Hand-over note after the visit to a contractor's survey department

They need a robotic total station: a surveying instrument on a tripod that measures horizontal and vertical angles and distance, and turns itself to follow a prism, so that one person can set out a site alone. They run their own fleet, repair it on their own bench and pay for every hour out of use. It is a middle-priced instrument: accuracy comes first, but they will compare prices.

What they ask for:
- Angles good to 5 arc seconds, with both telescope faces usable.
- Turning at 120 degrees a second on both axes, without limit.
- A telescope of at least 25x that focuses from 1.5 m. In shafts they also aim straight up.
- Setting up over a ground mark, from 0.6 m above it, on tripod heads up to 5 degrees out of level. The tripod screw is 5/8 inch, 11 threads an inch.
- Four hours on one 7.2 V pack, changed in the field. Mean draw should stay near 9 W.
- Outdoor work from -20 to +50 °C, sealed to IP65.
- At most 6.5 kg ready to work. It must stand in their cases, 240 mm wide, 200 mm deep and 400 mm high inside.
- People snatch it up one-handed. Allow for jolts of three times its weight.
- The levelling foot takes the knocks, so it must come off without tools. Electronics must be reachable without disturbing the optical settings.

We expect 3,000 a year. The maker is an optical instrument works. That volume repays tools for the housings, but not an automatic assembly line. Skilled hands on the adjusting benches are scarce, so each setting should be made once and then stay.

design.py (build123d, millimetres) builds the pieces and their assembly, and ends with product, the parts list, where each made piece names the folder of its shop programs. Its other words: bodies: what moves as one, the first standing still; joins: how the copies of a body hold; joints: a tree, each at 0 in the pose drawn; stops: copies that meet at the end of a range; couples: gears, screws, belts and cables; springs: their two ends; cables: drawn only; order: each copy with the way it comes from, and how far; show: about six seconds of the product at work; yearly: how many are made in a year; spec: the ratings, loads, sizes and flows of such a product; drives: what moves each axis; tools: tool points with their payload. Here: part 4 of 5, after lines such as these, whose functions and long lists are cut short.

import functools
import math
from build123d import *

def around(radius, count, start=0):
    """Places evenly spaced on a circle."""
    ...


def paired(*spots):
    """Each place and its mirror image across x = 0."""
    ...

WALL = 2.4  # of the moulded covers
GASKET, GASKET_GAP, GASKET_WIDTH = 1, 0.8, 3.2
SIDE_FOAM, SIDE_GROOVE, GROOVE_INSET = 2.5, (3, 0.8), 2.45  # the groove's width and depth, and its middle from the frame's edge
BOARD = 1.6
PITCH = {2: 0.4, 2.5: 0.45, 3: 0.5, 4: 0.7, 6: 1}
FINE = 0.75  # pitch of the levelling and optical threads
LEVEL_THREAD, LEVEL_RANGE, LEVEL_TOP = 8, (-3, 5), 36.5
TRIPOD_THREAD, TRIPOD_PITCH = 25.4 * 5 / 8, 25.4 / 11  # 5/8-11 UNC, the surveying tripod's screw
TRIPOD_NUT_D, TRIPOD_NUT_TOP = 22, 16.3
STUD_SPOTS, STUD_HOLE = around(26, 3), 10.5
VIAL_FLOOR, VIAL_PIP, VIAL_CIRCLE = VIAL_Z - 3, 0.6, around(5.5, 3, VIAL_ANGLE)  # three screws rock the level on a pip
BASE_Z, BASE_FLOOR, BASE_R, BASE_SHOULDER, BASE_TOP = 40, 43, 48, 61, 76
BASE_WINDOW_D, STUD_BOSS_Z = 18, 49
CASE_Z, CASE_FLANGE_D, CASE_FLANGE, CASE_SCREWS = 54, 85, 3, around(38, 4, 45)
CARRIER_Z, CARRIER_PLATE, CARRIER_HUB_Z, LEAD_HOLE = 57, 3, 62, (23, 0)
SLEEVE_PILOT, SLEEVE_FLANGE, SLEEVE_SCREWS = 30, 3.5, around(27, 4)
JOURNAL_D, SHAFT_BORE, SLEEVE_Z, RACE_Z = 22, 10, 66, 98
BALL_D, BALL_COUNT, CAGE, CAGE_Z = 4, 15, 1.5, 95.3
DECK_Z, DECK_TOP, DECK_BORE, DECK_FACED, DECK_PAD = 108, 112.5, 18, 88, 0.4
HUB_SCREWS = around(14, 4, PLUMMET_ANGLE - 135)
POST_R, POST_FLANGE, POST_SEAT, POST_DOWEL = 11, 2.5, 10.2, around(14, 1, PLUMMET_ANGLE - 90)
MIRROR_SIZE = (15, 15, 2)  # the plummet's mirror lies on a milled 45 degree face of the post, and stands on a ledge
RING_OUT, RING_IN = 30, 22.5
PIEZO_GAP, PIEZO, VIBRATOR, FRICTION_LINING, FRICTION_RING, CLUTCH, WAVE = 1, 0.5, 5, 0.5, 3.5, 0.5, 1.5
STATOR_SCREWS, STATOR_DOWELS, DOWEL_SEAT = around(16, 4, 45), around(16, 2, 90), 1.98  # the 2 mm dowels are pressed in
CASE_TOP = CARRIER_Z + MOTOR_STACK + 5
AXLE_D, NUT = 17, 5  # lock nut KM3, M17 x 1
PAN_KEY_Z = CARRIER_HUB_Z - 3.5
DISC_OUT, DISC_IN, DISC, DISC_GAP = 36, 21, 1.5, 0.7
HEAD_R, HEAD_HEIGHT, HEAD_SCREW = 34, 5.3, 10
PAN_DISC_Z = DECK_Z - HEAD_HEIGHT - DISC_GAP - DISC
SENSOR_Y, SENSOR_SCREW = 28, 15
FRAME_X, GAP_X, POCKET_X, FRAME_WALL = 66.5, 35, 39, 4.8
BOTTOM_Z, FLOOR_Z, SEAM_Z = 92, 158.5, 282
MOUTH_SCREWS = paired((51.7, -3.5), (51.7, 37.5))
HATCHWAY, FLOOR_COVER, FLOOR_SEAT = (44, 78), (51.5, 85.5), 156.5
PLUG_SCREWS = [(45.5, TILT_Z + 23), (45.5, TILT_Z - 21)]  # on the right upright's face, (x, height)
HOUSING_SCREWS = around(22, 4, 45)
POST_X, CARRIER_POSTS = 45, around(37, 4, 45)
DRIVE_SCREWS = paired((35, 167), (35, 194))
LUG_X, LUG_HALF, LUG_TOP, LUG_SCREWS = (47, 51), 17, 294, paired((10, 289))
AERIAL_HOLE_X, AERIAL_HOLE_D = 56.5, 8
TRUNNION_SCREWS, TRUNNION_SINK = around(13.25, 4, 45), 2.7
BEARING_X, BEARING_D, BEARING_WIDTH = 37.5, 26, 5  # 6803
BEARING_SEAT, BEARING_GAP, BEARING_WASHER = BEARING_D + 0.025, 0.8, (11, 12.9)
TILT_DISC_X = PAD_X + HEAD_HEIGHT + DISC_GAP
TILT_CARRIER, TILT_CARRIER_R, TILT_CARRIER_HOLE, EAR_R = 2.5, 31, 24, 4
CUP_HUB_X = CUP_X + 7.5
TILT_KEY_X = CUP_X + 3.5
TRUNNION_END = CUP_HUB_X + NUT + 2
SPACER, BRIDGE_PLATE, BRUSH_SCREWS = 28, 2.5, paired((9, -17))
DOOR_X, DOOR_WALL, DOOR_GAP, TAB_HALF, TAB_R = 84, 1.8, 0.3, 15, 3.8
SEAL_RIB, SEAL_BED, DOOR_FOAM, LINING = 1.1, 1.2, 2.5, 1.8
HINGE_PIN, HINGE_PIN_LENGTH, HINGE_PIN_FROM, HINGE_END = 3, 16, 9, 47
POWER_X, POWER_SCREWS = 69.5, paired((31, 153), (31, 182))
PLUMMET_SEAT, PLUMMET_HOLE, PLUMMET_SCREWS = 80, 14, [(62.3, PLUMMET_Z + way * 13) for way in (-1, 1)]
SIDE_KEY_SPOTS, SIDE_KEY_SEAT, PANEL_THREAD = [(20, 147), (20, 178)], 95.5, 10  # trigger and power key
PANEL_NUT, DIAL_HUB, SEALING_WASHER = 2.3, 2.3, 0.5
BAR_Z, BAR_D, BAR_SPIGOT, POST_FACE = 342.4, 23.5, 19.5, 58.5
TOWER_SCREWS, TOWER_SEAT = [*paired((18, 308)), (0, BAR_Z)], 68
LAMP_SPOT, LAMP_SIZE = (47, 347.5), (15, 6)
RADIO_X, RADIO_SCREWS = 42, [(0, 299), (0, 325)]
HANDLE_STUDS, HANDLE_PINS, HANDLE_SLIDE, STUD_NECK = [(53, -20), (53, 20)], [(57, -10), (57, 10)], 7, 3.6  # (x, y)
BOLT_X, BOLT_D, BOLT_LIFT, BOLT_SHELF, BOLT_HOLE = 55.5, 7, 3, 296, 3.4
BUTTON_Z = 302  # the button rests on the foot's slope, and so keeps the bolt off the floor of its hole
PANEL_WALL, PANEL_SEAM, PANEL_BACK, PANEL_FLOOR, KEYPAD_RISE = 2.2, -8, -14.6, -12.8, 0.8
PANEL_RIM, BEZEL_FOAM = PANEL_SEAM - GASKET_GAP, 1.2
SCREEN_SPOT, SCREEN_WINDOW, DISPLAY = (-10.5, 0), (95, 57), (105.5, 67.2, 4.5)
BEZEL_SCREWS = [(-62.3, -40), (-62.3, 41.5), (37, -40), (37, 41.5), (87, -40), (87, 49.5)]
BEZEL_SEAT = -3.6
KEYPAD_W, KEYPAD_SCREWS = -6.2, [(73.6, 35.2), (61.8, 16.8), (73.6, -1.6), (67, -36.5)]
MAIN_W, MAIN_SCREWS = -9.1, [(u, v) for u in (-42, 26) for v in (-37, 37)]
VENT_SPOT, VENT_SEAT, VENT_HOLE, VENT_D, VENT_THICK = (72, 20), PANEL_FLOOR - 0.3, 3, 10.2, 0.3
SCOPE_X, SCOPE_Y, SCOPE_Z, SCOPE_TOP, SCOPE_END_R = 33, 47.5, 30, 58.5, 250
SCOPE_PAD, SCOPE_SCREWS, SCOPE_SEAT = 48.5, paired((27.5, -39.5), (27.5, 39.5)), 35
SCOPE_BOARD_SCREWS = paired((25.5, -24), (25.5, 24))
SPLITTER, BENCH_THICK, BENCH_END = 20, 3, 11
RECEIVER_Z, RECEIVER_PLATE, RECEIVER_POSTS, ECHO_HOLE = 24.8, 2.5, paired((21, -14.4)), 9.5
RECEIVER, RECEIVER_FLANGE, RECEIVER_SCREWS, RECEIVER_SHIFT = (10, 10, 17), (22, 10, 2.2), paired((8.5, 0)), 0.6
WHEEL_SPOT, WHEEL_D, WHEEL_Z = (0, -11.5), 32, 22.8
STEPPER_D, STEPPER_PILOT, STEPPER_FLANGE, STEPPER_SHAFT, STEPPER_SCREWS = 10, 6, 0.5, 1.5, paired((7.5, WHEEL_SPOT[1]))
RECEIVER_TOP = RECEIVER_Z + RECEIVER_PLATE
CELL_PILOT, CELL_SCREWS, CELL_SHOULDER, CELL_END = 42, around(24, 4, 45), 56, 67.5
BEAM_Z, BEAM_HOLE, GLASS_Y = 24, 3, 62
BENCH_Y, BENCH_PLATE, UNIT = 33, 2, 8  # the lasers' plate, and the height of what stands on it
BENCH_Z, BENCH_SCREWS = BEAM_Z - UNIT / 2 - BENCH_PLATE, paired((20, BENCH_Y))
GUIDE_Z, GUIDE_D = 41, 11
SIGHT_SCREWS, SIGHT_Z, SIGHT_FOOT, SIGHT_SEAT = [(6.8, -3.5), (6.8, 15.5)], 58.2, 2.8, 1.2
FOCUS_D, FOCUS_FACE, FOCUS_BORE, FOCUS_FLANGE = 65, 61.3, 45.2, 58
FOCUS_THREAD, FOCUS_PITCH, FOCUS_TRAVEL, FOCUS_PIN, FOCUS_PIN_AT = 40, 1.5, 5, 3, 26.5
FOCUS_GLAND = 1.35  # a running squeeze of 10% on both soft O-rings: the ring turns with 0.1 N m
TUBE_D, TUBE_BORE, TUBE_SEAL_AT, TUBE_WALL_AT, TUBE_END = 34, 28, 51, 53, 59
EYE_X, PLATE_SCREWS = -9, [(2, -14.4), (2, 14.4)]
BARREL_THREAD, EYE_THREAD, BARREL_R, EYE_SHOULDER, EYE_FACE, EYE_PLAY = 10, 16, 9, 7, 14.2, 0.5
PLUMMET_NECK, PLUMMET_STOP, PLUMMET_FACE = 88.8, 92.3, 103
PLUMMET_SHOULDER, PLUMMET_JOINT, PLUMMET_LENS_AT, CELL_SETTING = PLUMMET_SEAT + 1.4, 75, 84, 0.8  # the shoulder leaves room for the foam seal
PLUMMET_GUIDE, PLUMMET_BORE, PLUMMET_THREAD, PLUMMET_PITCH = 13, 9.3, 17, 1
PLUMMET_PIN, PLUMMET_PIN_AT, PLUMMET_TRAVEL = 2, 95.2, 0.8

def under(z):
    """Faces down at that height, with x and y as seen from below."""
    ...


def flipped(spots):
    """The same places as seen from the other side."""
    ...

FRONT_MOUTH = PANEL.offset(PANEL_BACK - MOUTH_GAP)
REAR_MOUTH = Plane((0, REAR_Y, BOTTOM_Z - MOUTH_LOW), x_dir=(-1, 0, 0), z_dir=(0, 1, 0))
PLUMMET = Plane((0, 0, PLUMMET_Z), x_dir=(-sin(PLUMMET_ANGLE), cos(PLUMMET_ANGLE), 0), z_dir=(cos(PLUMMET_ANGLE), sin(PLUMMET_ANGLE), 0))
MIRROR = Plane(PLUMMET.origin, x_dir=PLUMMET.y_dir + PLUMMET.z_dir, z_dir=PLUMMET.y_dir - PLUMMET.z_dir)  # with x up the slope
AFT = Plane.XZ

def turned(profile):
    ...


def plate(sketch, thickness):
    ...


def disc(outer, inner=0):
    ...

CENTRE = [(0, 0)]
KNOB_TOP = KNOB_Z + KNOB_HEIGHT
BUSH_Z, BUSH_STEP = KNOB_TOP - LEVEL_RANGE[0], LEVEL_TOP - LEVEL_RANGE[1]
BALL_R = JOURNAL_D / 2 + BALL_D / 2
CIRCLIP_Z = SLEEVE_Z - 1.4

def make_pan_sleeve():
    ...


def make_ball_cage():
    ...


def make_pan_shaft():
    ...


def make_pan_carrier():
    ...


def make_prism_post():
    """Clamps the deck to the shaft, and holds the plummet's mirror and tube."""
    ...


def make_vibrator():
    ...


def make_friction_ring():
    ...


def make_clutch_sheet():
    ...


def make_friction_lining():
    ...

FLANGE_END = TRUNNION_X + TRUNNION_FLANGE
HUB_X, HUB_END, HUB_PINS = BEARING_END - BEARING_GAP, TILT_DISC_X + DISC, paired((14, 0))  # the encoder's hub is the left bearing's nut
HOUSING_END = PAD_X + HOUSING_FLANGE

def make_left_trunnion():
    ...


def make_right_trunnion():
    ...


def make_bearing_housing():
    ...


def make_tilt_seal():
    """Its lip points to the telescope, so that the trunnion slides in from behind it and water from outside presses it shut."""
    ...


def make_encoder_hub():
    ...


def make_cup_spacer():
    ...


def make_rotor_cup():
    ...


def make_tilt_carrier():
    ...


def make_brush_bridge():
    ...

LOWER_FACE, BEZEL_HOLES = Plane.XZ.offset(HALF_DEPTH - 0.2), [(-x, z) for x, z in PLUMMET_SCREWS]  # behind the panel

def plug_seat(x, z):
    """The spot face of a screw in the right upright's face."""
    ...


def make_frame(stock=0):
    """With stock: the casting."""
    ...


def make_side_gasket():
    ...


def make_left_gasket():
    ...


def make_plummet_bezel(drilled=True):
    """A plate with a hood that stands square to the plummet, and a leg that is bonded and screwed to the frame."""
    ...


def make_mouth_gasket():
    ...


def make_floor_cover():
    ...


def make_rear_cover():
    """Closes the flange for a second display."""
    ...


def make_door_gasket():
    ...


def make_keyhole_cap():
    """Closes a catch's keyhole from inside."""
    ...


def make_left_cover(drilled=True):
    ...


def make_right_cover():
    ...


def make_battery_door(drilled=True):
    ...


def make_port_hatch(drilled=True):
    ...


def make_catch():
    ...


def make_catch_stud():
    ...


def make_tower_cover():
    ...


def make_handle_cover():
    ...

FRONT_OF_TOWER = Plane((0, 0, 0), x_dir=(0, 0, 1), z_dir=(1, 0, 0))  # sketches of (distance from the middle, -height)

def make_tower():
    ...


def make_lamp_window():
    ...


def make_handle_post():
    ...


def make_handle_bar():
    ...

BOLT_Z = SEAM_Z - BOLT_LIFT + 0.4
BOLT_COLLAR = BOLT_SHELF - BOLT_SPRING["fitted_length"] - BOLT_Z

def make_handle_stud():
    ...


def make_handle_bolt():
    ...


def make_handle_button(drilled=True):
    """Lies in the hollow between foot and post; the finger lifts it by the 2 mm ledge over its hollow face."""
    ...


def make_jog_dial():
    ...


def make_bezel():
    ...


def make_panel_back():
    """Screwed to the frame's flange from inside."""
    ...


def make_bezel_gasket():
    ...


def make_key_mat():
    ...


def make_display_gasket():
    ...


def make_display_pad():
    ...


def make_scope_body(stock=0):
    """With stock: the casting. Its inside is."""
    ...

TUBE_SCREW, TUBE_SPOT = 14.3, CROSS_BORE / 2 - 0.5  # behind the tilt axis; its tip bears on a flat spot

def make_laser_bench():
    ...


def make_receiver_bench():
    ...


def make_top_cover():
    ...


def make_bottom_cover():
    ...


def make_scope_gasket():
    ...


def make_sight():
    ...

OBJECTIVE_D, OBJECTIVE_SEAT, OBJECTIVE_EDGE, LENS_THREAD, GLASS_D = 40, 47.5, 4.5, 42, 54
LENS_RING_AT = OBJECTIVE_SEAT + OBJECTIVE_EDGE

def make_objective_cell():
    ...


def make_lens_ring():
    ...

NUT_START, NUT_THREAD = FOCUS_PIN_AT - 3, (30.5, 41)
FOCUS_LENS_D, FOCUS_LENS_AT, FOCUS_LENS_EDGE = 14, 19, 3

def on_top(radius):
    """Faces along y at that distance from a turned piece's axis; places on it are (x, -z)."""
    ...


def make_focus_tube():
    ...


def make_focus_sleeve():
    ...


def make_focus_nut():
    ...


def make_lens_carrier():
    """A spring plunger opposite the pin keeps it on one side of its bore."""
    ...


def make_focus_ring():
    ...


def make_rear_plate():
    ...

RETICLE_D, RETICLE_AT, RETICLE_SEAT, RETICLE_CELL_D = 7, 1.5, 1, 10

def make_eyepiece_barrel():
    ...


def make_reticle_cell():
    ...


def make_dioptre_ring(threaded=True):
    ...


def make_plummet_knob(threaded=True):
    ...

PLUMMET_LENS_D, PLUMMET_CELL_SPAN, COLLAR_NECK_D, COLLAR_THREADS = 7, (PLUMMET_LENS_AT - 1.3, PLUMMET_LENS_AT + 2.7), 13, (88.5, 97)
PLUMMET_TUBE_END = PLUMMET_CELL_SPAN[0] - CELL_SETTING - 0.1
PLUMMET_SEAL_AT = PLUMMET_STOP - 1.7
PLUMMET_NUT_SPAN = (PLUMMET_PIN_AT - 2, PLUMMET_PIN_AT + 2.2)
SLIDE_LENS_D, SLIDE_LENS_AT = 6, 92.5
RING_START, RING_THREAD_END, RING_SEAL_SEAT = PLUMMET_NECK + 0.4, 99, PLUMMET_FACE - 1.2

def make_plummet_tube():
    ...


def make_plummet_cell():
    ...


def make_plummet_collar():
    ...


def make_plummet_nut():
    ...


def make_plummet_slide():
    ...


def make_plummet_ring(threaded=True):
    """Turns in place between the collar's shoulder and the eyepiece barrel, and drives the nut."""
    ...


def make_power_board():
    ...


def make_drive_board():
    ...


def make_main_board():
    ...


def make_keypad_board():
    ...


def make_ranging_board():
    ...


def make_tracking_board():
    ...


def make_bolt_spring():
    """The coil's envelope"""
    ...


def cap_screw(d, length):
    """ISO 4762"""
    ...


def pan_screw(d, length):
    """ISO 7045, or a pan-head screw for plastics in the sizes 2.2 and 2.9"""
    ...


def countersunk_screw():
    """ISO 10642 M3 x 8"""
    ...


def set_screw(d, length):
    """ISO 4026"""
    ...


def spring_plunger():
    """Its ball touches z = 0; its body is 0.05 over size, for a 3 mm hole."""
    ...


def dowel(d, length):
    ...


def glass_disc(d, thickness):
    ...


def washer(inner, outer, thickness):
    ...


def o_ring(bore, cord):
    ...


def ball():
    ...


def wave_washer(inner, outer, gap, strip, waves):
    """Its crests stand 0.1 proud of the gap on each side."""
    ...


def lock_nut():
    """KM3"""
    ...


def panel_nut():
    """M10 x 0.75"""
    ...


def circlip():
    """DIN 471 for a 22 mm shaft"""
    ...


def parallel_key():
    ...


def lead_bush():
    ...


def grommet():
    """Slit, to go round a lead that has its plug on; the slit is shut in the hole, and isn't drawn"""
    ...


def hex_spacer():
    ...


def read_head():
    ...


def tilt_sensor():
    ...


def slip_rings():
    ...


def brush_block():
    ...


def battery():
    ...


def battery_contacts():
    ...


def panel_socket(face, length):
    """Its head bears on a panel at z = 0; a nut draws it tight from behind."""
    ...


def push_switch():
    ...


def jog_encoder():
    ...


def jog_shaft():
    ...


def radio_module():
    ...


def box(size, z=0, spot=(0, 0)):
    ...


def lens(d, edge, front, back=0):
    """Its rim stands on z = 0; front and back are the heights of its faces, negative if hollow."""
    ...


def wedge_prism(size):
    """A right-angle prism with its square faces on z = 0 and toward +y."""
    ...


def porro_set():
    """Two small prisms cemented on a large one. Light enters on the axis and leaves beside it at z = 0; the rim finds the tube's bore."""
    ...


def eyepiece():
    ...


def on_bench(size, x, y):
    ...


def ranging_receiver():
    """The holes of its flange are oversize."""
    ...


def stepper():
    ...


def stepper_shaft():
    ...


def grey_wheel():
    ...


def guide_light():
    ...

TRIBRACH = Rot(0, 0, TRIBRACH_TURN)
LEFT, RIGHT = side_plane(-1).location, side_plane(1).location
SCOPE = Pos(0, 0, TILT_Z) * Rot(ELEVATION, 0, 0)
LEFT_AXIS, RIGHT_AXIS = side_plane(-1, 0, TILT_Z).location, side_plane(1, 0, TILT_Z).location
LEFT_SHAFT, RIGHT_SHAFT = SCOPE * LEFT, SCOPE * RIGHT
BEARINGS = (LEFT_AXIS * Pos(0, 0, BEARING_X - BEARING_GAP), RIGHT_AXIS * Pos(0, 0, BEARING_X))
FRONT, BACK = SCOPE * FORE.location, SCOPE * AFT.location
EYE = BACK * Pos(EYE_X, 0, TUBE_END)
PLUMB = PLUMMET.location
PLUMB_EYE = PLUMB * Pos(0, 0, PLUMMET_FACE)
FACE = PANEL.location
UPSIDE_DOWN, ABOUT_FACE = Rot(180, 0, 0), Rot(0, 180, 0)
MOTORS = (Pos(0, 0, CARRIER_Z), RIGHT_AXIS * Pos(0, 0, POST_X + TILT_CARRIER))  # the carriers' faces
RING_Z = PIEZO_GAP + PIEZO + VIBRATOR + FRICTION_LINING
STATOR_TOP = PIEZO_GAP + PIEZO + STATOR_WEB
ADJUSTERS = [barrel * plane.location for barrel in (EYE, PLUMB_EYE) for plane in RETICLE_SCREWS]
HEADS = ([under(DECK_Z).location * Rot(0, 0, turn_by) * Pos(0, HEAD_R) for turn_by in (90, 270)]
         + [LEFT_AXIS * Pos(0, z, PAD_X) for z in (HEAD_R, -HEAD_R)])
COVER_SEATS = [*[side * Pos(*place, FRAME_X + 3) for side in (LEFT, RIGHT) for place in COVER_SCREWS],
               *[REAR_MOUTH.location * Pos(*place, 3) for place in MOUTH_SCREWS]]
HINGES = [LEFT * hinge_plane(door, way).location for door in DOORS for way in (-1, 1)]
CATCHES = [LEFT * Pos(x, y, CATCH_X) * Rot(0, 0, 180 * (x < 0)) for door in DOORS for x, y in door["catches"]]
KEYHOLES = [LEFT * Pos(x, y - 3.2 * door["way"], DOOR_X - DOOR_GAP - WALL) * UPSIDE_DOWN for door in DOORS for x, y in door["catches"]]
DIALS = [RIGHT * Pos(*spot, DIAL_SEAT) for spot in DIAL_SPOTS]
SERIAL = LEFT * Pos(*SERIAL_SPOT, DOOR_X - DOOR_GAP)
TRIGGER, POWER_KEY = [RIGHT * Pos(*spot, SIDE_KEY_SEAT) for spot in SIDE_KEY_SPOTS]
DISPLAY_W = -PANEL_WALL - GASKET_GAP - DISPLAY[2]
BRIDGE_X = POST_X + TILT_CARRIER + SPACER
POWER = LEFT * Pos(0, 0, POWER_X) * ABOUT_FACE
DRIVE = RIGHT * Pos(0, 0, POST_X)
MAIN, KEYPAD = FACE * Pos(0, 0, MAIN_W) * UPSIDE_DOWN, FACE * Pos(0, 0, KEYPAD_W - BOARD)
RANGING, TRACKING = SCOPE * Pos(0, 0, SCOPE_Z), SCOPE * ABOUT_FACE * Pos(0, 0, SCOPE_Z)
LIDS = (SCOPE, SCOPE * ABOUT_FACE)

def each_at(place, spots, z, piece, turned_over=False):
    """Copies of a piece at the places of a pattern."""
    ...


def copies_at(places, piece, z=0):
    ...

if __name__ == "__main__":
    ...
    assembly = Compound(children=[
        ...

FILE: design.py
        *each_at(TRIBRACH, CASE_SCREWS, CASE_Z + CASE_FLANGE, cap_screw(3, 8)),  # Case screw
        TRIBRACH * make_pan_sleeve(),  # Pan sleeve-1
        *each_at(TRIBRACH, SLEEVE_SCREWS, CASE_TOP + SLEEVE_FLANGE, cap_screw(3, 8)),  # Sleeve screw
        *each_at(Pos(), around(BALL_R, BALL_COUNT), RACE_Z - BALL_D / 2, ball()),  # Ball
        Pos(0, 0, CAGE_Z) * make_ball_cage(),  # Ball cage-1
        Pos() * make_pan_shaft(),  # Pan shaft-1
        Pos(0, 0, CIRCLIP_Z + 0.05) * circlip(),  # Circlip-1
        Pos() * make_pan_carrier(),  # Pan carrier-1
        Pos(*LEAD_HOLE, CARRIER_Z) * lead_bush(),  # Lead bush-1
        *copies_at((Pos(0, 0, PAN_KEY_Z), RIGHT_SHAFT * Pos(0, 0, TILT_KEY_X)), parallel_key()),  # Key
        *copies_at((under(CARRIER_Z - CARRIER_PLATE).location, RIGHT_SHAFT * Pos(0, 0, CUP_HUB_X)), lock_nut()),  # Lock nut
        *copies_at(MOTORS, washer(2 * RING_IN, 2 * RING_OUT, PIEZO), PIEZO_GAP),  # Piezo ring
        *copies_at(MOTORS, make_vibrator(), PIEZO_GAP + PIEZO),  # Motor vibrator
        *[pin for motor in MOTORS for pin in each_at(motor, STATOR_DOWELS, STATOR_TOP - 5, dowel(2, 5))],  # Stator dowel
        *[screw for motor in MOTORS for screw in each_at(motor, STATOR_SCREWS, STATOR_TOP, pan_screw(2.5, 6))],  # Stator screw
        *copies_at(MOTORS, make_friction_lining(), RING_Z - FRICTION_LINING),  # Friction lining
        *copies_at(MOTORS, make_friction_ring(), RING_Z),  # Motor friction ring
        *copies_at([motor * Pos(0, 0, z) for motor in MOTORS for z in (0, CLUTCH + WAVE)], make_clutch_sheet(), RING_Z + FRICTION_RING),  # Clutch sheet
        *copies_at(MOTORS, wave_washer(24.5, 29.6, WAVE, 0.5, 4), RING_Z + FRICTION_RING + CLUTCH),  # Motor wave washer
        *copies_at((Pos(0, 0, PAN_DISC_Z), LEFT_SHAFT * Pos(0, 0, TILT_DISC_X)), washer(2 * DISC_IN, 2 * DISC_OUT, DISC)),  # Encoder disc
        *copies_at(HEADS, read_head()),  # Encoder read head
        *[screw for head in HEADS for screw in each_at(head, paired((HEAD_SCREW, 0)), 2, pan_screw(2.5, 6))],  # Read head screw

        Pos() * make_frame(),  # Frame-1
        Pos(*POST_DOWEL[0], DECK_TOP + POST_FLANGE - 6) * dowel(3, 6),  # Post dowel-1
        Pos() * make_prism_post(),  # Prism post-1
        *each_at(Pos(), HUB_SCREWS, DECK_TOP + POST_FLANGE, cap_screw(3, 12)),  # Hub screw
        MIRROR.location * box(MIRROR_SIZE),  # Plummet mirror-1
        Pos(0, SENSOR_Y, DECK_TOP) * tilt_sensor(),  # Tilt sensor-1
        *each_at(Pos(), paired((SENSOR_SCREW, SENSOR_Y)), DECK_TOP + 2, cap_screw(3, 6)),  # Sensor screw
        Pos(0, 0, FLOOR_SEAT) * make_floor_cover(),  # Floor cover-1
        *copies_at([plug_seat(x, z).location for x, z in PLUG_SCREWS], pan_screw(3, 4)),  # Plug screw

        *copies_at((LEFT_AXIS, RIGHT_AXIS), make_tilt_seal()),  # Tilt seal
        LEFT_SHAFT * make_left_trunnion(),  # Left trunnion-1
        RIGHT_SHAFT * make_right_trunnion(),  # Right trunnion-1
        *[screw for shaft in (LEFT_SHAFT, RIGHT_SHAFT) for screw in each_at(shaft, TRUNNION_SCREWS, FLANGE_END - TRUNNION_SINK, cap_screw(2.5, 8))],  # Trunnion screw
        *copies_at((LEFT_AXIS, RIGHT_AXIS), make_bearing_housing()),  # Bearing housing
        *[screw for axis in (LEFT_AXIS, RIGHT_AXIS) for screw in each_at(axis, HOUSING_SCREWS, HOUSING_END - 0.04, countersunk_screw())],  # Housing screw
        *copies_at(BEARINGS, washer(AXLE_D, 19.9, BEARING_WIDTH)),  # Bearing inner ring
        *copies_at(BEARINGS, washer(20.4, BEARING_D, BEARING_WIDTH)),  # Bearing outer ring
        LEFT_AXIS * Pos(0, 0, HUB_X) * wave_washer(*BEARING_WASHER, BEARING_GAP, 0.25, 4),  # Bearing wave washer-1
        LEFT_SHAFT * make_encoder_hub(),  # Encoder hub-1
        RIGHT_AXIS * Pos(0, 0, POST_X) * make_tilt_carrier(),  # Tilt carrier-1
        *each_at(RIGHT_AXIS, CARRIER_POSTS[:2], POST_X + TILT_CARRIER, cap_screw(3, 8)),  # Carrier screw
        *each_at(RIGHT_AXIS, CARRIER_POSTS[2:], POST_X + TILT_CARRIER, hex_spacer()),  # Hex spacer
        RIGHT_SHAFT * make_cup_spacer(),  # Cup spacer-1
        RIGHT_SHAFT * make_rotor_cup(),  # Rotor cup-1
        RIGHT_SHAFT * Pos(0, 0, TRUNNION_END) * slip_rings(),  # Slip ring rotor-1
        RIGHT_AXIS * Pos(0, 0, BRIDGE_X) * make_brush_bridge(),  # Brush bridge-1
        *each_at(RIGHT_AXIS, CARRIER_POSTS[2:], BRIDGE_X + BRIDGE_PLATE, pan_screw(3, 6)),  # Bridge screw
        RIGHT_AXIS * Pos(0, 0, BRIDGE_X + BRIDGE_PLATE) * brush_block(),  # Slip ring brushes-1
        *each_at(RIGHT_AXIS, BRUSH_SCREWS, BRIDGE_X + BRIDGE_PLATE + 2, pan_screw(2.5, 6)),  # Brush screw
        DRIVE * make_drive_board(),  # Drive board-1
        *each_at(DRIVE, DRIVE_SCREWS, BOARD, pan_screw(3, 6)),  # Drive board screw

        LEFT * Pos(0, 0, FRAME_X - SIDE_GROOVE[1]) * make_left_gasket(),  # Left gasket-1
        RIGHT * Pos(0, 0, FRAME_X - SIDE_GROOVE[1]) * make_side_gasket(),  # Side gasket-1
        LEFT * make_left_cover(),  # Left cover-1
        RIGHT * make_right_cover(),  # Right cover-1
        *copies_at(COVER_SEATS, washer(3.05, 5.8, SEALING_WASHER)),  # Sealing washer
        *copies_at(COVER_SEATS[:8], cap_screw(3, 8), SEALING_WASHER),  # Cover screw
        LEFT * Pos(0, 0, DOOR_X - DOOR_GAP - SEAL_BED) * make_door_gasket(),  # Door gasket-1
        *copies_at(KEYHOLES, make_keyhole_cap()),  # Keyhole cap
        LEFT * make_battery_door(),  # Battery door-1
        LEFT * make_port_hatch(),  # Port hatch-1
        *copies_at(HINGES, dowel(HINGE_PIN, HINGE_PIN_LENGTH), HINGE_PIN_FROM - HINGE_END),  # Door pin
        *copies_at(CATCHES, make_catch()),  # Catch
        *copies_at(CATCHES, make_catch_stud()),  # Catch stud
        *copies_at(CATCHES, wave_washer(1.6, 3.5, 0.7, 0.15, 2), -2.5),  # Catch wave washer
        LEFT * battery(),  # Battery-1
        LEFT * battery_contacts(),  # Battery contacts-1
        POWER * make_power_board(),  # Power board-1
        *each_at(POWER, POWER_SCREWS, BOARD, pan_screw(2.2, 6.5)),  # Power board screw
        SERIAL * panel_socket([(5, 1.5), (5, 5), (3.8, 5), (3.8, 0), (0, 0)], 9),  # Serial socket-1
        TRIGGER * push_switch(),  # Trigger key-1
        POWER_KEY * push_switch(),  # Power switch-1
        *copies_at((*DIALS, *[key * Pos(0, 0, -WALL - PANEL_NUT) for key in (TRIGGER, POWER_KEY)], SERIAL * Pos(0, 0, -WALL - PANEL_NUT)), panel_nut()),  # Panel nut
        *copies_at(DIALS, jog_encoder()),  # Jog encoder
        *copies_at(DIALS, jog_shaft()),  # Jog encoder shaft
        *copies_at(DIALS, make_jog_dial(), 0.8),  # Jog dial

        LEFT * make_plummet_bezel(),  # Plummet bezel-1
        *each_at(LOWER_FACE.location, BEZEL_HOLES, 0, pan_screw(2.2, 13)),  # Plummet bezel screw
        PLUMB * make_plummet_tube(),  # Plummet tube-1
        PLUMB * make_plummet_cell(),  # Plummet cell-1
        PLUMB * Pos(0, 0, PLUMMET_LENS_AT) * lens(PLUMMET_LENS_D, 2.5, 0.1, 0.3),  # Plummet lens-1
        PLUMB * Pos(0, 0, PLUMMET_SEAT - 0.3) * washer(COLLAR_NECK_D, 17, 2),  # Plummet seal-1
        PLUMB * make_plummet_collar(),  # Plummet collar-1
        PLUMB * make_plummet_slide(),  # Plummet slide-1
        PLUMB * Pos(0, 0, SLIDE_LENS_AT - 2) * lens(SLIDE_LENS_D, 2, -0.12),  # Plummet focus lens-1
        PLUMB * make_plummet_nut(),  # Plummet nut-1
        PLUMB * on_top(2.8).location * Pos(0, -PLUMMET_PIN_AT) * dowel(PLUMMET_PIN, 5),  # Plummet pin-1
        PLUMB * make_plummet_ring(),  # Plummet ring-1
        PLUMB * Pos(0, 0, (RING_SEAL_SEAT + PLUMMET_FACE) / 2) * o_ring(PLUMMET_GUIDE, 1.5),  # Plummet O-ring-1
        PLUMB_EYE * make_plummet_knob(),  # Plummet knob-1
        *copies_at((EYE, PLUMB_EYE), make_eyepiece_barrel()),  # Eyepiece barrel
        *copies_at((EYE, PLUMB_EYE), make_reticle_cell()),  # Reticle cell
        *copies_at((EYE, PLUMB_EYE), glass_disc(RETICLE_D, 1.5), RETICLE_AT),  # Reticle
        *copies_at(ADJUSTERS, set_screw(2, 3), RETICLE_CELL_D / 2 + 3 - BARREL_R),  # Reticle screw
        *copies_at((EYE, PLUMB_EYE), eyepiece(), EYE_FACE),  # Eyepiece
        *copies_at((EYE * Pos(0, 0, 5.2), PLUMB_EYE * Pos(0, 0, 5.2), PLUMB * Pos(0, 0, PLUMMET_SEAL_AT)), o_ring(15.5, 1.5)),  # Eyepiece O-ring

        Pos(-AERIAL_HOLE_X, 0, SEAM_Z) * grommet(),  # Radio grommet-1
        LEFT * make_tower(),  # Tower-1
        LEFT * make_tower_cover(),  # Tower cover-1
        LEFT * FRONT_OF_TOWER.offset(15.5).location * Pos(LAMP_SPOT[0], -LAMP_SPOT[1]) * make_lamp_window(),  # Lamp window-1
        *each_at(LEFT, LUG_SCREWS, LUG_X[1], pan_screw(2.9, 13)),  # Lug screw
        LEFT * Pos(0, 0, RADIO_X) * radio_module(),  # Radio module-1
        *each_at(LEFT, RADIO_SCREWS, RADIO_X + 1.2, pan_screw(2.2, 6.5)),  # Radio screw
        *each_at(LEFT, TOWER_SCREWS, TOWER_SEAT + WALL, pan_screw(2.9, 9.5)),  # Tower screw
        *each_at(Pos(), HANDLE_STUDS, SEAM_Z, make_handle_stud()),  # Handle stud
        *each_at(Pos(), HANDLE_PINS, SEAM_Z - 5.5, dowel(4, 8)),  # Guide pin
        RIGHT * make_handle_post(),  # Handle post-1
        RIGHT * make_handle_cover(),  # Handle cover-1
        RIGHT * Pos(0, BAR_Z) * make_handle_bar(),  # Handle bar-1
        *each_at(RIGHT, TOWER_SCREWS[:2], TOWER_SEAT + WALL, pan_screw(2.9, 9.5)),  # Handle screw
        RIGHT * Pos(0, BAR_Z, TOWER_SEAT + WALL) * pan_screw(2.9, 19),  # Bar screw-1
        Pos(BOLT_X, 0, BOLT_Z) * make_handle_bolt(),  # Handle bolt-1
        Pos(BOLT_X, 0, BOLT_Z + BOLT_COLLAR) * make_bolt_spring(),  # Bolt spring-1
        Pos(BOLT_X, 0, BUTTON_Z) * make_handle_button(),  # Handle button-1

        *copies_at((FRONT_MOUTH.location, REAR_MOUTH.location), make_mouth_gasket()),  # Flange gasket
        REAR_MOUTH.location * make_rear_cover(),  # Rear cover-1

        *copies_at(COVER_SEATS[8:], cap_screw(3, 8), SEALING_WASHER),  # Rear cover screw
        FACE * make_panel_back(),  # Panel back-1
        FACE * Pos(*VENT_SPOT, VENT_SEAT) * plate(disc(VENT_D / 2), VENT_THICK),  # Vent membrane-1
        *each_at(FACE, MOUTH_SCREWS, PANEL_FLOOR, cap_screw(3, 8)),  # Panel screw
        FACE * Pos(0, 0, PANEL_RIM - 0.2) * make_bezel_gasket(),  # Bezel gasket-1
        FACE * make_bezel(),  # Bezel-1
        *each_at(FACE, BEZEL_SCREWS, BEZEL_SEAT, pan_screw(2.2, 9.5)),  # Bezel screw
        FACE * Pos(*SCREEN_SPOT, -PANEL_WALL - GASKET + 0.1) * make_display_gasket(),  # Display gasket-1
        FACE * box(DISPLAY, DISPLAY_W, SCREEN_SPOT),  # Display-1
        FACE * Pos(*SCREEN_SPOT, MAIN_W - 0.2) * make_display_pad(),  # Display pad-1
        MAIN * make_main_board(),  # Main board-1
        *each_at(MAIN, flipped(MAIN_SCREWS), BOARD, pan_screw(2.2, 6.5)),  # Main board screw
        FACE * make_key_mat(),  # Key mat-1
        KEYPAD * make_keypad_board(),  # Keypad board-1
        *each_at(KEYPAD, KEYPAD_SCREWS, 0, pan_screw(2.2, 6.5), True),  # Keypad screw

        SCOPE * make_scope_body(),  # Telescope body-1
        FRONT * make_objective_cell(),  # Objective cell-1
        *each_at(FRONT, CELL_SCREWS, CELL_SHOULDER, cap_screw(2, 12)),  # Cell screw
        FRONT * Pos(0, 0, OBJECTIVE_SEAT) * lens(OBJECTIVE_D, OBJECTIVE_EDGE, 2.6, 0.8),  # Objective-1
        FRONT * Pos(0, 0, LENS_RING_AT) * make_lens_ring(),  # Lens ring-1
        FRONT * Pos(0, -BEAM_Z, CELL_SHOULDER) * wedge_prism(4),  # Beam mirror-1
        FRONT * Pos(0, 0, GLASS_Y) * UPSIDE_DOWN * wedge_prism(6),  # Sending prism-1
        FRONT * Pos(0, 0, GLASS_Y) * turned([(0, 0), (GLASS_D / 2, 0, 0.3), (GLASS_D / 2, 2.5, 0.3), (0, 2.5)]),  # Front glass-1
        SCOPE * box((SPLITTER,) * 3, -SPLITTER / 2),  # Beam splitter-1
        SCOPE * box((12, 12, 12), SPLITTER / 2),  # Receiver splitter-1
        SCOPE * Pos(0, 0, RECEIVER_Z) * make_receiver_bench(),  # Receiver bench-1
        *each_at(SCOPE, RECEIVER_POSTS, RECEIVER_TOP, pan_screw(2.5, 8)),  # Receiver bench screw
        SCOPE * Pos(0, 0, RECEIVER_TOP) * ranging_receiver(),  # Ranging receiver-1
        *each_at(SCOPE, RECEIVER_SCREWS, RECEIVER_TOP + RECEIVER_FLANGE[2], washer(2.2, 5, 0.3)),  # Receiver washer
        *each_at(SCOPE, RECEIVER_SCREWS, RECEIVER_TOP + RECEIVER_FLANGE[2] + 0.3, cap_screw(2, 5)),  # Receiver screw
        SCOPE * Pos(0, 0, RECEIVER_TOP) * stepper(),  # Attenuator motor-1
        *each_at(SCOPE, STEPPER_SCREWS, RECEIVER_TOP + STEPPER_FLANGE, pan_screw(2, 3)),  # Attenuator screw
        SCOPE * Pos(*WHEEL_SPOT, WHEEL_Z) * stepper_shaft(),  # Attenuator shaft-1
        SCOPE * Pos(*WHEEL_SPOT, WHEEL_Z) * grey_wheel(),  # Attenuator wheel-1
        SCOPE * box((14, 11, 11), SPLITTER / 2 + 0.5, (-13, 0)),  # Tracking camera-1
        SCOPE * Pos(0, 0, BENCH_Z) * make_laser_bench(),  # Laser bench-1
        *each_at(SCOPE, BENCH_SCREWS, BENCH_Z + BENCH_PLATE, pan_screw(2.5, 6)),  # Bench screw
        SCOPE * on_bench((UNIT, UNIT), 0, BENCH_Y),  # Beam combiner-1
        SCOPE * on_bench((UNIT, 14), 0, BENCH_Y - 11.5),  # Laser module-1
        SCOPE * on_bench((11, UNIT), 10, BENCH_Y),  # Tracking laser-1
        SCOPE * on_bench((11, UNIT), -10, BENCH_Y),  # Reference receiver-1
        RANGING * make_ranging_board(),  # Ranging board-1
        TRACKING * make_tracking_board(),  # Tracking board-1
        *[screw for board in (RANGING, TRACKING) for screw in each_at(board, SCOPE_BOARD_SCREWS, BOARD, pan_screw(2.5, 6))],  # Telescope board screw
        BACK * make_focus_tube(),  # Focus tube-1
        SCOPE * Pos(0, -TUBE_SCREW, TUBE_SPOT + 6) * set_screw(3, 6),  # Tube screw-1
        BACK * Pos(0, 0, TUBE_WALL_AT) * porro_set(),  # Erecting prism-1
        BACK * Pos(0, 0, TUBE_SEAL_AT) * o_ring(TUBE_D - 2 * FOCUS_GLAND, 1.5),  # Tube O-ring-1
        BACK * make_focus_sleeve(),  # Focus sleeve-1
        BACK * Pos(0, 0, 46.2) * o_ring(FOCUS_BORE - 2 * FOCUS_GLAND, 1.5),  # Focus O-ring-1
        BACK * make_focus_ring(),  # Focus ring-1
        BACK * make_focus_nut(),  # Focus nut-1
        BACK * make_lens_carrier(),  # Lens carrier-1
        BACK * on_top(9).location * Pos(0, -FOCUS_PIN_AT) * dowel(FOCUS_PIN, 10),  # Focus pin-1
        BACK * AFT.offset(TUBE_BORE / 2).location * Pos(0, FOCUS_PIN_AT) * spring_plunger(),  # Carrier plunger-1
        BACK * Pos(0, 0, FOCUS_LENS_AT) * lens(FOCUS_LENS_D, FOCUS_LENS_EDGE, -0.8),  # Focus lens-1
        BACK * make_rear_plate(),  # Rear plate-1
        *each_at(BACK, PLATE_SCREWS, TUBE_END + 1, pan_screw(2, 4)),  # Rear plate screw
        EYE * make_dioptre_ring(),  # Dioptre ring-1
        *copies_at(LIDS, make_scope_gasket(), SCOPE_Z - 0.1),  # Telescope gasket
        LIDS[0] * make_top_cover(),  # Top cover-1
        LIDS[1] * make_bottom_cover(),  # Bottom cover-1
        *[screw for lid in LIDS for screw in each_at(lid, SCOPE_SCREWS, SCOPE_SEAT, pan_screw(2.5, 10))],  # Telescope cover screw
        FRONT * Pos(0, -GUIDE_Z) * guide_light(),  # Guide light-1
        SCOPE * Pos(0, 0, SIGHT_Z) * make_sight(),  # Sight-1
        *each_at(SCOPE, SIGHT_SCREWS, SIGHT_Z + SIGHT_SEAT, pan_screw(2.2, 6.5)),  # Sight screw
    ])


# ================================================================ Product
YELLOW, GREY, DARK, BLACK = "#e3b226 plastic", "#85827f plastic", "#3f4042 plastic", "#1d1e20 plastic"
GREY_PAINT, DARK_PAINT, ANODISED = "#85827f paint", "#2a2b2d paint", "black anodised"
CASTING, ALUMINIUM, BRASS = "aluminium A380", "aluminium 6061-T6", "brass C360"
STEEL, STAINLESS, SHEET, HARD_STAINLESS = "free-cutting steel 11SMnPb30", "stainless steel 303", "stainless steel 304", "stainless steel 420"


def made(folder, material, finish, **more):
    return {"folder": folder, "material": material, "finish": finish, **more}


def bought(name, material, grams, finish=None, **more):
    return {"bought": name, "material": material, "grams": grams, "finish": finish or material, **more}


def glass(name, grams, finish="clear"):
    return bought(name, "glass", grams, finish)


def thread(male, d, pitch, z0, z1, spot=(0, 0)):
    return {"male": male, "d": d, "pitch": pitch, "from": [*spot, z0], "to": [*spot, z1]}


def threads_in(plane, spots, d, pitch, depth):
    return [{"male": False, "d": d, "pitch": pitch, "from": list(plane.from_local_coords(spot)), "to": list(plane.from_local_coords((*spot, -depth)))}
            for spot in spots]


NUT_Z = CARRIER_Z - CARRIER_PLATE
PIECES = {
    "Foot plate": made("foot_plate", "zinc", DARK_PAINT),
    "Tripod nut": made("tripod_nut", BRASS, "brass", threads=[thread(False, TRIPOD_THREAD, TRIPOD_PITCH, 0.3, TRIPOD_NUT_TOP)]),
    "Spring plate": made("spring_plate", "stainless spring steel 301", "blackened steel", flexible=True),
    # Tip and seat are hardened to 54 HRC and greased; 51 N on each flank make 1950 MPa, half of what they bear
    "Vee seat": made("vee_seat", HARD_STAINLESS, "stainless steel"),
    "Levelling screw": made("levelling_screw", HARD_STAINLESS, "stainless steel",
                            threads=[thread(True, LEVEL_THREAD, FINE, LEVEL_TOP, KNOB_TOP + 1.6)]),
    "Levelling knob": made("levelling_knob", "ASA", BLACK),
    "Levelling bush": made("levelling_bush", BRASS, "nickel", threads=[thread(False, LEVEL_THREAD, FINE, BUSH_Z, BUSH_STEP)]),
    "Bush cap": made("bush_cap", "ASA", BLACK),
    "Tribrach body": made("tribrach_body", "zinc", DARK_PAINT),
    # PTFE coated, and greased with its studs and wave washer: at a friction of 0.1 the lever takes 15 N
    "Lock ring": made("lock_ring", SHEET, "dark grey paint"),
    "Lock grip": made("lock_grip", "ASA", BLACK),
    "Lock keeper": made("lock_keeper", SHEET, "stainless steel"),
    "Base": made("base", "zinc", DARK_PAINT, threads=threads_in(Plane.XY.offset(STUD_BOSS_Z), STUD_SPOTS, 6, PITCH[6], STUD_BOSS_Z - BASE_Z)),
    "Pan seal": made("pan_seal", "rubber EPDM", "black rubber"),  # 50 Shore A, with silicone grease
    "Base stud": made("base_stud", STAINLESS, "stainless steel", threads=[thread(True, 6, PITCH[6], STUD_BOSS_Z - 0.5, BASE_Z + 1.6)]),
    "Motor case": made("motor_case", STEEL, "zinc steel"),
    "Pan sleeve": made("pan_sleeve", "bearing steel 100Cr6", "steel"),
    "Pan shaft": made("pan_shaft", "case-hardening steel 16MnCr5", "steel", threads=[thread(True, AXLE_D, 1, NUT_Z - NUT - 0.5, NUT_Z - 0.8)]),
    "Pan carrier": made("pan_carrier", STEEL, "zinc steel"),
    "Ball cage": made("ball_cage", "acetal (POM)", "white plastic"),
    "Motor vibrator": made("motor_vibrator", "phosphor bronze", "bronze"),
    "Friction lining": made("friction_lining", "phenolic laminate", "#5a3b22 plastic"),
    "Motor friction ring": made("motor_friction_ring", ALUMINIUM, "dark grey anodised aluminium"),
    "Clutch sheet": made("clutch_sheet", "PET", "white plastic"),
    "Frame": made("frame", CASTING, GREY_PAINT, threads=threads_in(Plane.XY.offset(SEAM_Z), HANDLE_STUDS, 4, PITCH[4], 6)),
    "Prism post": made("prism_post", ALUMINIUM, ANODISED, threads=threads_in(PLUMMET.offset(POST_SEAT), CENTRE, BARREL_THREAD, FINE, 5.2)),
    "Floor cover": made("floor_cover", "ASA", GREY),
    "Left trunnion": made("left_trunnion", STAINLESS, "stainless steel", threads=[thread(True, AXLE_D, 1, HUB_END, HUB_X + 1.2)]),
    "Right trunnion": made("right_trunnion", STAINLESS, "stainless steel", threads=[thread(True, AXLE_D, 1, TRUNNION_END, CUP_HUB_X + 0.6)]),
    "Bearing housing": made("bearing_housing", STAINLESS, "stainless steel"),
    "Encoder hub": made("encoder_hub", STAINLESS, "stainless steel", threads=[thread(False, AXLE_D, 1, HUB_X, HUB_END)]),
    "Tilt carrier": made("tilt_carrier", SHEET, "stainless steel"),
    "Cup spacer": made("cup_spacer", STAINLESS, "stainless steel"),
    "Rotor cup": made("rotor_cup", STEEL, "zinc steel"),
    "Brush bridge": made("brush_bridge", SHEET, "stainless steel"),
    "Side gasket": made("side_gasket", "foam", "dark grey foam"),
    "Left gasket": made("left_gasket", "foam", "dark grey foam"),
    "Flange gasket": made("flange_gasket", "foam", "dark grey foam"),
    "Telescope gasket": made("telescope_gasket", "rubber EPDM", "black rubber"),
    "Display gasket": made("display_gasket", "rubber EPDM", "black rubber"),
    "Bezel gasket": made("bezel_gasket", "foam", "dark grey foam"),
    "Door gasket": made("door_gasket", "foam", "dark grey foam"),
    "Keyhole cap": made("keyhole_cap", "ASA", BLACK),
    "Display pad": made("display_pad", "foam", "dark grey foam"),
    "Left cover": made("left_cover", "ASA", YELLOW),
    "Right cover": made("right_cover", "ASA", YELLOW),
    "Battery door": made("battery_door", "ASA", YELLOW),
    "Port hatch": made("port_hatch", "ASA", YELLOW),
    "Catch": made("catch", "ASA", BLACK),
    "Catch stud": made("catch_stud", STAINLESS, "stainless steel"),
    "Jog dial": made("jog_dial", "ASA", BLACK),
    "Plummet tube": made("plummet_tube", ALUMINIUM, ANODISED,
                         threads=[thread(True, BARREL_THREAD, FINE, 5.2, POST_SEAT - 1.3),
                                  thread(True, BARREL_THREAD, FINE, PLUMMET_TUBE_END, PLUMMET_JOINT + 1.3)]),
    "Plummet collar": made("plummet_collar", ALUMINIUM, ANODISED,
                           threads=[thread(False, BARREL_THREAD, FINE, *span) for span in zip((PLUMMET_JOINT, PLUMMET_FACE), COLLAR_THREADS)]),
    "Plummet cell": made("plummet_cell", BRASS, "brass", threads=[thread(True, BARREL_THREAD, FINE, *PLUMMET_CELL_SPAN)]),
    "Plummet bezel": made("plummet_bezel", "ASA", BLACK),
    "Plummet slide": made("plummet_slide", BRASS, "brass"),
    "Plummet nut": made("plummet_nut", BRASS, "brass", threads=[thread(True, PLUMMET_THREAD, PLUMMET_PITCH, *PLUMMET_NUT_SPAN[::-1])]),
    "Plummet ring": made("plummet_ring", "ASA", BLACK, threads=[thread(False, PLUMMET_THREAD, PLUMMET_PITCH, PLUMMET_STOP, RING_THREAD_END)]),
    "Plummet knob": made("plummet_knob", "ASA", BLACK, threads=[thread(False, EYE_THREAD, FINE, EYE_SHOULDER + EYE_PLAY, EYE_FACE)]),
    "Dioptre ring": made("dioptre_ring", "ASA", BLACK, threads=[thread(False, EYE_THREAD, FINE, EYE_SHOULDER + EYE_PLAY, EYE_FACE)]),
    "Eyepiece barrel": made("eyepiece_barrel", ALUMINIUM, ANODISED,
                            threads=[thread(True, BARREL_THREAD, FINE, -5, -1.3), thread(True, EYE_THREAD, FINE, 11.2, EYE_SHOULDER + 1.3)]),
    "Reticle cell": made("reticle_cell", BRASS, "brass"),
    "Tower": made("tower", "ASA", GREY),
    "Tower cover": made("tower_cover", "ASA", YELLOW),
    "Lamp window": made("lamp_window", "PC", BLACK),
    "Handle post": made("handle_post", "ASA", GREY),
    "Handle cover": made("handle_cover", "ASA", YELLOW),
    "Handle bar": made("handle_bar", "ASA", GREY),
    "Handle stud": made("handle_stud", STAINLESS, "stainless steel", threads=[thread(True, 4, PITCH[4], -6, -1.3)]),
    "Handle bolt": made("handle_bolt", STAINLESS, "stainless steel"),
    "Bolt spring": made("bolt_spring", SHEET, "stainless steel"),
    "Handle button": made("handle_button", "ASA", GREY),
    "Rear cover": made("rear_cover", "ASA", DARK),
    "Panel back": made("panel_back", "ASA", DARK),
    "Bezel": made("bezel", "ASA", DARK),
    "Key mat": made("key_mat", "silicone", "#d9d7d0 rubber"),
    "Telescope body": made("telescope_body", CASTING, DARK_PAINT),
    "Laser bench": made("laser_bench", SHEET, "stainless steel"),
    "Receiver bench": made("receiver_bench", SHEET, "stainless steel"),
    "Objective cell": made("objective_cell", BRASS, DARK_PAINT, threads=[thread(False, LENS_THREAD, 0.5, CELL_SHOULDER, LENS_RING_AT + 0.8)]),
    "Lens ring": made("lens_ring", ALUMINIUM, ANODISED, threads=[thread(True, LENS_THREAD, 0.5, 0, 3.8)]),
    "Focus tube": made("focus_tube", ALUMINIUM, ANODISED, threads=[thread(False, BARREL_THREAD, FINE, TUBE_END, TUBE_WALL_AT, (EYE_X, 0))]),
    "Focus sleeve": made("focus_sleeve", BRASS, "brass", threads=[thread(False, FOCUS_THREAD, FOCUS_PITCH, 31, 44)]),
    "Focus nut": made("focus_nut", STAINLESS, "stainless steel", threads=[thread(True, FOCUS_THREAD, FOCUS_PITCH, *NUT_THREAD[::-1])]),
    "Lens carrier": made("lens_carrier", BRASS, "brass"),
    "Focus ring": made("focus_ring", "ASA", "#2c2d30 plastic"),
    "Rear plate": made("rear_plate", "ASA", BLACK),
    "Top cover": made("top_cover", "ASA", YELLOW),
    "Bottom cover": made("bottom_cover", "ASA", YELLOW),
    "Sight": made("sight", "ASA", BLACK),
    **{f"{name} board": made(f"{name.lower()}_board", "FR4", "green") for name in ("Power", "Drive", "Main", "Keypad", "Ranging", "Tracking")},
    "Tilt seal": made("tilt_seal", "rubber EPDM", "black rubber"),  # 50 Shore A, with silicone grease

    # Screws, studs and nuts in metal are set with thread lock, which also seals the tapped holes that pass a wall; those in plastics run dry.
    # The O-rings are greased EPDM; the list names their sizes only
    **{name: {"bought": size, **({"finish": "stainless steel"} if size.startswith(("ISO", "TAPPING")) else {})} for size, names in {
        "ISO4762 M2x5": ["Receiver screw"],
        "ISO4762 M2x12": ["Cell screw"],
        "ISO4762 M2.5x8": ["Trunnion screw"],
        "ISO4762 M3x6": ["Sensor screw"],
        "ISO4762 M3x8": ["Case screw", "Sleeve screw", "Carrier screw", "Cover screw", "Rear cover screw", "Panel screw"],
        "ISO4762 M3x12": ["Hub screw"],
        "ISO10642 M3x8": ["Housing screw"],
        "ISO7380 M4x6": ["Stop screw"],
        "ISO7089 M2": ["Receiver washer"],
        "ISO7089 M4": ["Stop washer"],
        "ISO4026 M2x3": ["Reticle screw"],
        "ISO4026 M3x4": ["Play screw"],
        "ISO4026 M3x6": ["Tube screw"],
        "ISO7045 M2x3": ["Attenuator screw"],
        "ISO7045 M2x6": ["Level screw"],
        "ISO7045 M2.5x6": ["Keeper screw", "Read head screw", "Brush screw", "Telescope board screw", "Stator screw", "Bench screw"],
        "ISO7045 M2.5x8": ["Receiver bench screw"],
        "ISO7045 M2.5x10": ["Telescope cover screw"],
        "ISO7045 M3x4": ["Plug screw"],
        "ISO7045 M3x6": ["Bridge screw", "Drive board screw"],
        "ISO7045 M3x8": ["Spring plate screw"],
        "TAPPING 2.2x6.5": ["Power board screw", "Radio screw", "Main board screw", "Keypad screw"],
        "TAPPING 2.2x9.5": ["Bezel screw"],
        "TAPPING 2.2x13": ["Plummet bezel screw"],
        "TAPPING 2.9x9.5": ["Tower screw", "Handle screw"],
        "TAPPING 2.9x13": ["Lug screw"],
        "TAPPING 2.9x19": ["Bar screw"],
        "ISO2338 4x8": ["Guide pin"],
        "ISO2338 3x10": ["Focus pin"],
        "ISO2338 3x6": ["Post dowel"],
        "ISO2338 2x5": ["Stator dowel", "Plummet pin"],
        "BALL 4": ["Ball"],
        "ORING 13x1.5": ["Plummet O-ring"],
        "ORING 15.5x1.5": ["Eyepiece O-ring"],
    }.items() for name in names},
    **{name: bought("ball bearing 6803-2RS, 17 x 26 x 5, sealed on both sides", "steel", grams)
       for name, grams in (("Bearing inner ring", 2.5), ("Bearing outer ring", 5.5))},
    "Tube O-ring": bought("O-ring 31 x 1.5, EPDM 50 Shore A, greased", "rubber", 0.2, "black rubber"),
    "Focus O-ring": bought("O-ring 42.5 x 1.5, EPDM 50 Shore A, greased", "rubber", 0.3, "black rubber"),
    "Rear plate screw": {"bought": "ISO7045 M2x4", "finish": "black stainless steel"},
    "Sight screw": {"bought": "TAPPING 2.2x6.5", "finish": "black stainless steel"},
    "Lock nut": bought("lock nut KM3, M17 x 1, set with thread lock", "steel", 12, threads=[thread(False, AXLE_D, 1, 0, NUT)]),
    "Panel nut": bought("panel nut M10 x 0.75, 14 across flats", "brass", 1.8, "nickel", threads=[thread(False, PANEL_THREAD, FINE, 0, PANEL_NUT)]),
    "Door pin": bought("grooved pin ISO 8741 3 x 16, stainless", "stainless steel", 0.9),
    "Sealing washer": bought("sealing washer 3 x 5.8 x 0.5, PA66", "plastic", 0.01, "white plastic"),
    "Carrier plunger": bought("spring plunger 3 x 4, smooth body, acetal ball, 3 N", "stainless steel", 0.15),
    "Plummet seal": bought("sealing washer 13 x 17 x 2, closed-cell EPDM foam", "foam", 0.1, "dark grey foam"),
    "Vent membrane": bought("self-adhesive ePTFE pressure vent 10.2 x 0.3, 5.5 clear, IP67, 250 ml/min at 7 kPa", "plastic", 0.03, "white plastic"),
    "Radio grommet": bought("slit sealing grommet for an 8 mm hole and a 1.6 mm lead, EPDM", "rubber", 0.35, "black rubber"),
    "Key": bought("parallel key DIN 6885 A 3 x 3 x 6", "steel", 0.4),
    "Circlip": bought("retaining ring DIN 471 22 x 1.2", "spring steel", 1.5, "blackened steel", flexible=True),
    "Hex spacer": bought("hex spacer M3 x 28, male and female", "brass", 4.5, "nickel",
                         threads=[thread(True, 3, PITCH[3], 0, -8), thread(False, 3, PITCH[3], SPACER, SPACER - 7)]),
    "Lock wave washer": bought("wave spring washer 30.6 x 38.6 x 0.5, 17-7PH, 2 free, 200 N at 1.2", "stainless steel", 1.7, flexible=True),
    "Bearing wave washer": bought("wave spring washer 22 x 25.8 x 0.25, 17-7PH, 1.4 free, 32 N at 0.8", "stainless steel", 0.3, flexible=True),
    "Catch wave washer": bought("wave spring washer 3.2 x 7 x 0.15, stainless, 1 free, 10 N at 0.7", "stainless steel", 0.04, flexible=True),
    "Lead bush": bought("insulating cable bush for a 7 mm hole, PA66", "plastic", 0.07, "white plastic"),
    "Motor wave washer": bought("wave spring washer 49 x 59.2 x 0.5, 3.1 free, 160 N at 1.5", "spring steel", 3.4, "blackened steel", flexible=True),
    "Piezo ring": bought("piezoceramic ring 60 x 45 x 0.5, two phases and pick-up, 130 V 40 kHz, with 5 mm flex tail", "ceramic", 4.8, "#cfc8b4 plastic"),
    "Encoder disc": glass("absolute encoder code disc 72 x 42 x 1.5, chrome on glass", 10),
    "Encoder read head": bought("absolute encoder read head, LED and line sensor, 5 V 30 mA", "plastic", 3, "black plastic"),
    "Tilt sensor": bought("two-axis liquid tilt sensor, 6 arc minutes, 5 V 20 mA", "aluminium", 28, ANODISED),
    "Slip ring rotor": bought("slip ring, 6 ways, 2 A, with brush block", "brass", 5, "gold"),
    "Slip ring brushes": bought("slip ring, 6 ways, 2 A, with brush block", "plastic", 3, "orange plastic"),
    "Battery": bought("lithium-ion battery pack 7.2 V 6.8 Ah, with protection circuit and thermistor", "plastic", 207, "black plastic"),
    "Battery contacts": bought("battery blade connector, 3 poles, 5 A", "plastic", 1.5, "black plastic"),
    "Serial socket": bought("round RS-232C panel socket, 6 poles, IP67", "brass", 6, "nickel", threads=[thread(True, PANEL_THREAD, FINE, 0, -9)]),
    **{name: bought("push switch with panel seal, IP67, 50 mA", "plastic", 3, "dark grey rubber", threads=[thread(True, PANEL_THREAD, FINE, 0, -13)])
       for name in ("Trigger key", "Power switch")},
    "Jog encoder": bought("rotary encoder with detents and panel seal, IP67, knurled 6 mm shaft with a flat, 5 V",
                          "zinc", 6, threads=[thread(True, PANEL_THREAD, FINE, 2.6, -WALL)]),
    "Jog encoder shaft": bought("rotary encoder with detents and panel seal, IP67, knurled 6 mm shaft with a flat, 5 V", "stainless steel", 3),
    "Radio module": bought("long-range Bluetooth and WLAN module with antenna and lamp, potted, IP67, 5 V 0.3 A", "FR4", 8, "green"),
    "Display": bought("4.3 inch touch display module, 800 x 480, with controller, 5 V 0.3 A", "glass", 68, "#a9c8f0 plastic"),
    "Laser module": bought("laser diode module with collimator and monitor diode, 690 nm 5 mW, 3 V", "brass", 7),
    "Tracking laser": bought("infrared laser module with driver, 850 nm 3 mW, beam 1.5 degrees wide, 5 V 60 mA", "brass", 5),
    "Reference receiver": bought("avalanche photodiode receiver module with attenuator and bias supply, 5 V", "aluminium", 2),
    # The grey wheel takes the echo down by up to 10,000 and the diode's bias by 30 more; the converter's 12 bits do the rest
    "Ranging receiver": bought("avalanche photodiode receiver module, 0.5 mm diode, with filter and bias supply with gain input, 5 V", "aluminium", 4),
    **{name: bought("stepper motor 10 mm, two phases, 20 steps, 5 V 70 mA, 1.5 mm shaft with a flat", "steel", grams)
       for name, grams in (("Attenuator motor", 3.8), ("Attenuator shaft", 0.2))},
    "Attenuator wheel": bought("graded neutral density wheel 32 mm, density 0 to 4, film on a hub", "plastic", 0.4, "dark grey plastic"),
    "Tracking camera": bought("image sensor module with relay lens and band-pass filter, 3.3 V", "plastic", 3, "black plastic"),
    "Guide light": bought("guide light, red and green LED behind a lens, 20 mA", "plastic", 2, "clear"),
    "Circular level": bought("circular level 18 mm in a cup with three M2 holes, 10 arc minutes", "aluminium", 4, "#cfe3b8 plastic",
                             threads=threads_in(under(0), flipped(VIAL_CIRCLE), 2, PITCH[2], 4)),
    "Base window": glass("glass window 18 x 1.2", 0.8),
    "Front glass": glass("coated glass window 54 x 2.5", 14),
    "Objective": glass("achromatic objective lens 40 mm, 38 clear, f 82 within 1%", 26),
    "Focus lens": glass("negative focusing lens 14 mm, f -35", 1.4),
    "Plummet lens": glass("achromatic lens 7 mm, f 15", 0.3),
    "Plummet focus lens": glass("negative lens 6 mm, f -30", 0.15),
    "Beam mirror": glass("right-angle mirror prism 4 mm", 0.1),
    "Sending prism": glass("right-angle prism 6 mm", 0.3),
    "Plummet mirror": glass("front-surface mirror 15 x 15 x 2", 1.1),
    "Beam splitter": glass("dichroic beam splitter cube 20 mm", 20),
    # It passes the ranging beam but for a trace, which goes to the reference receiver, and turns the tracking beam into line with it
    "Beam combiner": glass("dichroic beam splitter cube 8 mm", 1.3),
    "Receiver splitter": glass("dichroic beam splitter cube 12 mm", 4.4),
    # Cemented prisms and lenses are drawn as one glass
    "Erecting prism": glass("cemented Porro II prism set, BaK4, 9 mm aperture and offset, 36 mm glass path", 4.5),
    "Reticle": glass("glass reticle 7 x 1.5, with its hair on the face toward the objective", 0.15),
    "Eyepiece": bought("eyepiece lens group in its cell, f 7.1, M16 x 0.75", "glass", 3,
                       "black plastic", threads=[thread(True, EYE_THREAD, FINE, 0, -2.3)]),
}


def copies(name, *numbers):
    """Copies by number; with one number, all up to it."""
    return [f"{name}-{k}" for k in (range(1, numbers[0] + 1) if len(numbers) == 1 else numbers)]


def first(*names):
    return [f"{name}-1" for name in names]


def spot(place, *point):
    """Where a point of a placed piece lies."""
    return [round(value, 2) for value in (place * Pos(*point)).position]


def heading(place, *vector):
    return [round(value, 4) for value in (place * Pos(*vector)).position - place.position]


UP, DOWN, TO_LEFT, TO_RIGHT, AWAY, NEAR = [0, 0, 1], [0, 0, -1], [-1, 0, 0], [1, 0, 0], [0, 1, 0], [0, -1, 0]
AHEAD, BEHIND, ABOVE, BELOW = (heading(SCOPE, *vector) for vector in ((0, 1, 0), (0, -1, 0), (0, 0, 1), (0, 0, -1)))
FROM_PANEL, INTO_PANEL, FROM_PLUMMET, INTO_PLUMMET = (heading(place, 0, 0, way) for place in (FACE, PLUMB) for way in (1, -1))
DOOR_NAMES, DOOR_SWINGS = ("battery door", "port hatch"), (91, 92)
CATCH_NAMES = [f"{name} {end} catch" for name in DOOR_NAMES for end in ("far", "near")]

BODIES = {
    "foot": [*first("Foot plate", "Tripod nut"), *copies("Vee seat", 3), *copies("Spring plate", 2), *copies("Spring plate screw", 3)],
    **{f"levelling screw {k}": [f"{name}-{k}" for name in ("Levelling screw", "Levelling knob", "Stop washer", "Stop screw")] for k in (1, 2, 3)},
    "tribrach": [*first("Tribrach body", "Circular level", "Lock wave washer", "Lock keeper"),
                 *copies("Levelling bush", 3), *copies("Bush cap", 3), *copies("Keeper screw", 3), *copies("Play screw", 3), *copies("Level screw", 3)],
    "base": [*first("Base", "Base window", "Pan seal", "Motor case", "Pan sleeve", "Motor friction ring", "Friction lining", "Motor wave washer",
                    "Encoder disc"),
             *copies("Base stud", 3), *copies("Case screw", 4), *copies("Sleeve screw", 4), *copies("Clutch sheet", 2)],
    "ball cage": ["Ball cage-1", *copies("Ball", BALL_COUNT)],
    "lock": first("Lock ring", "Lock grip"),
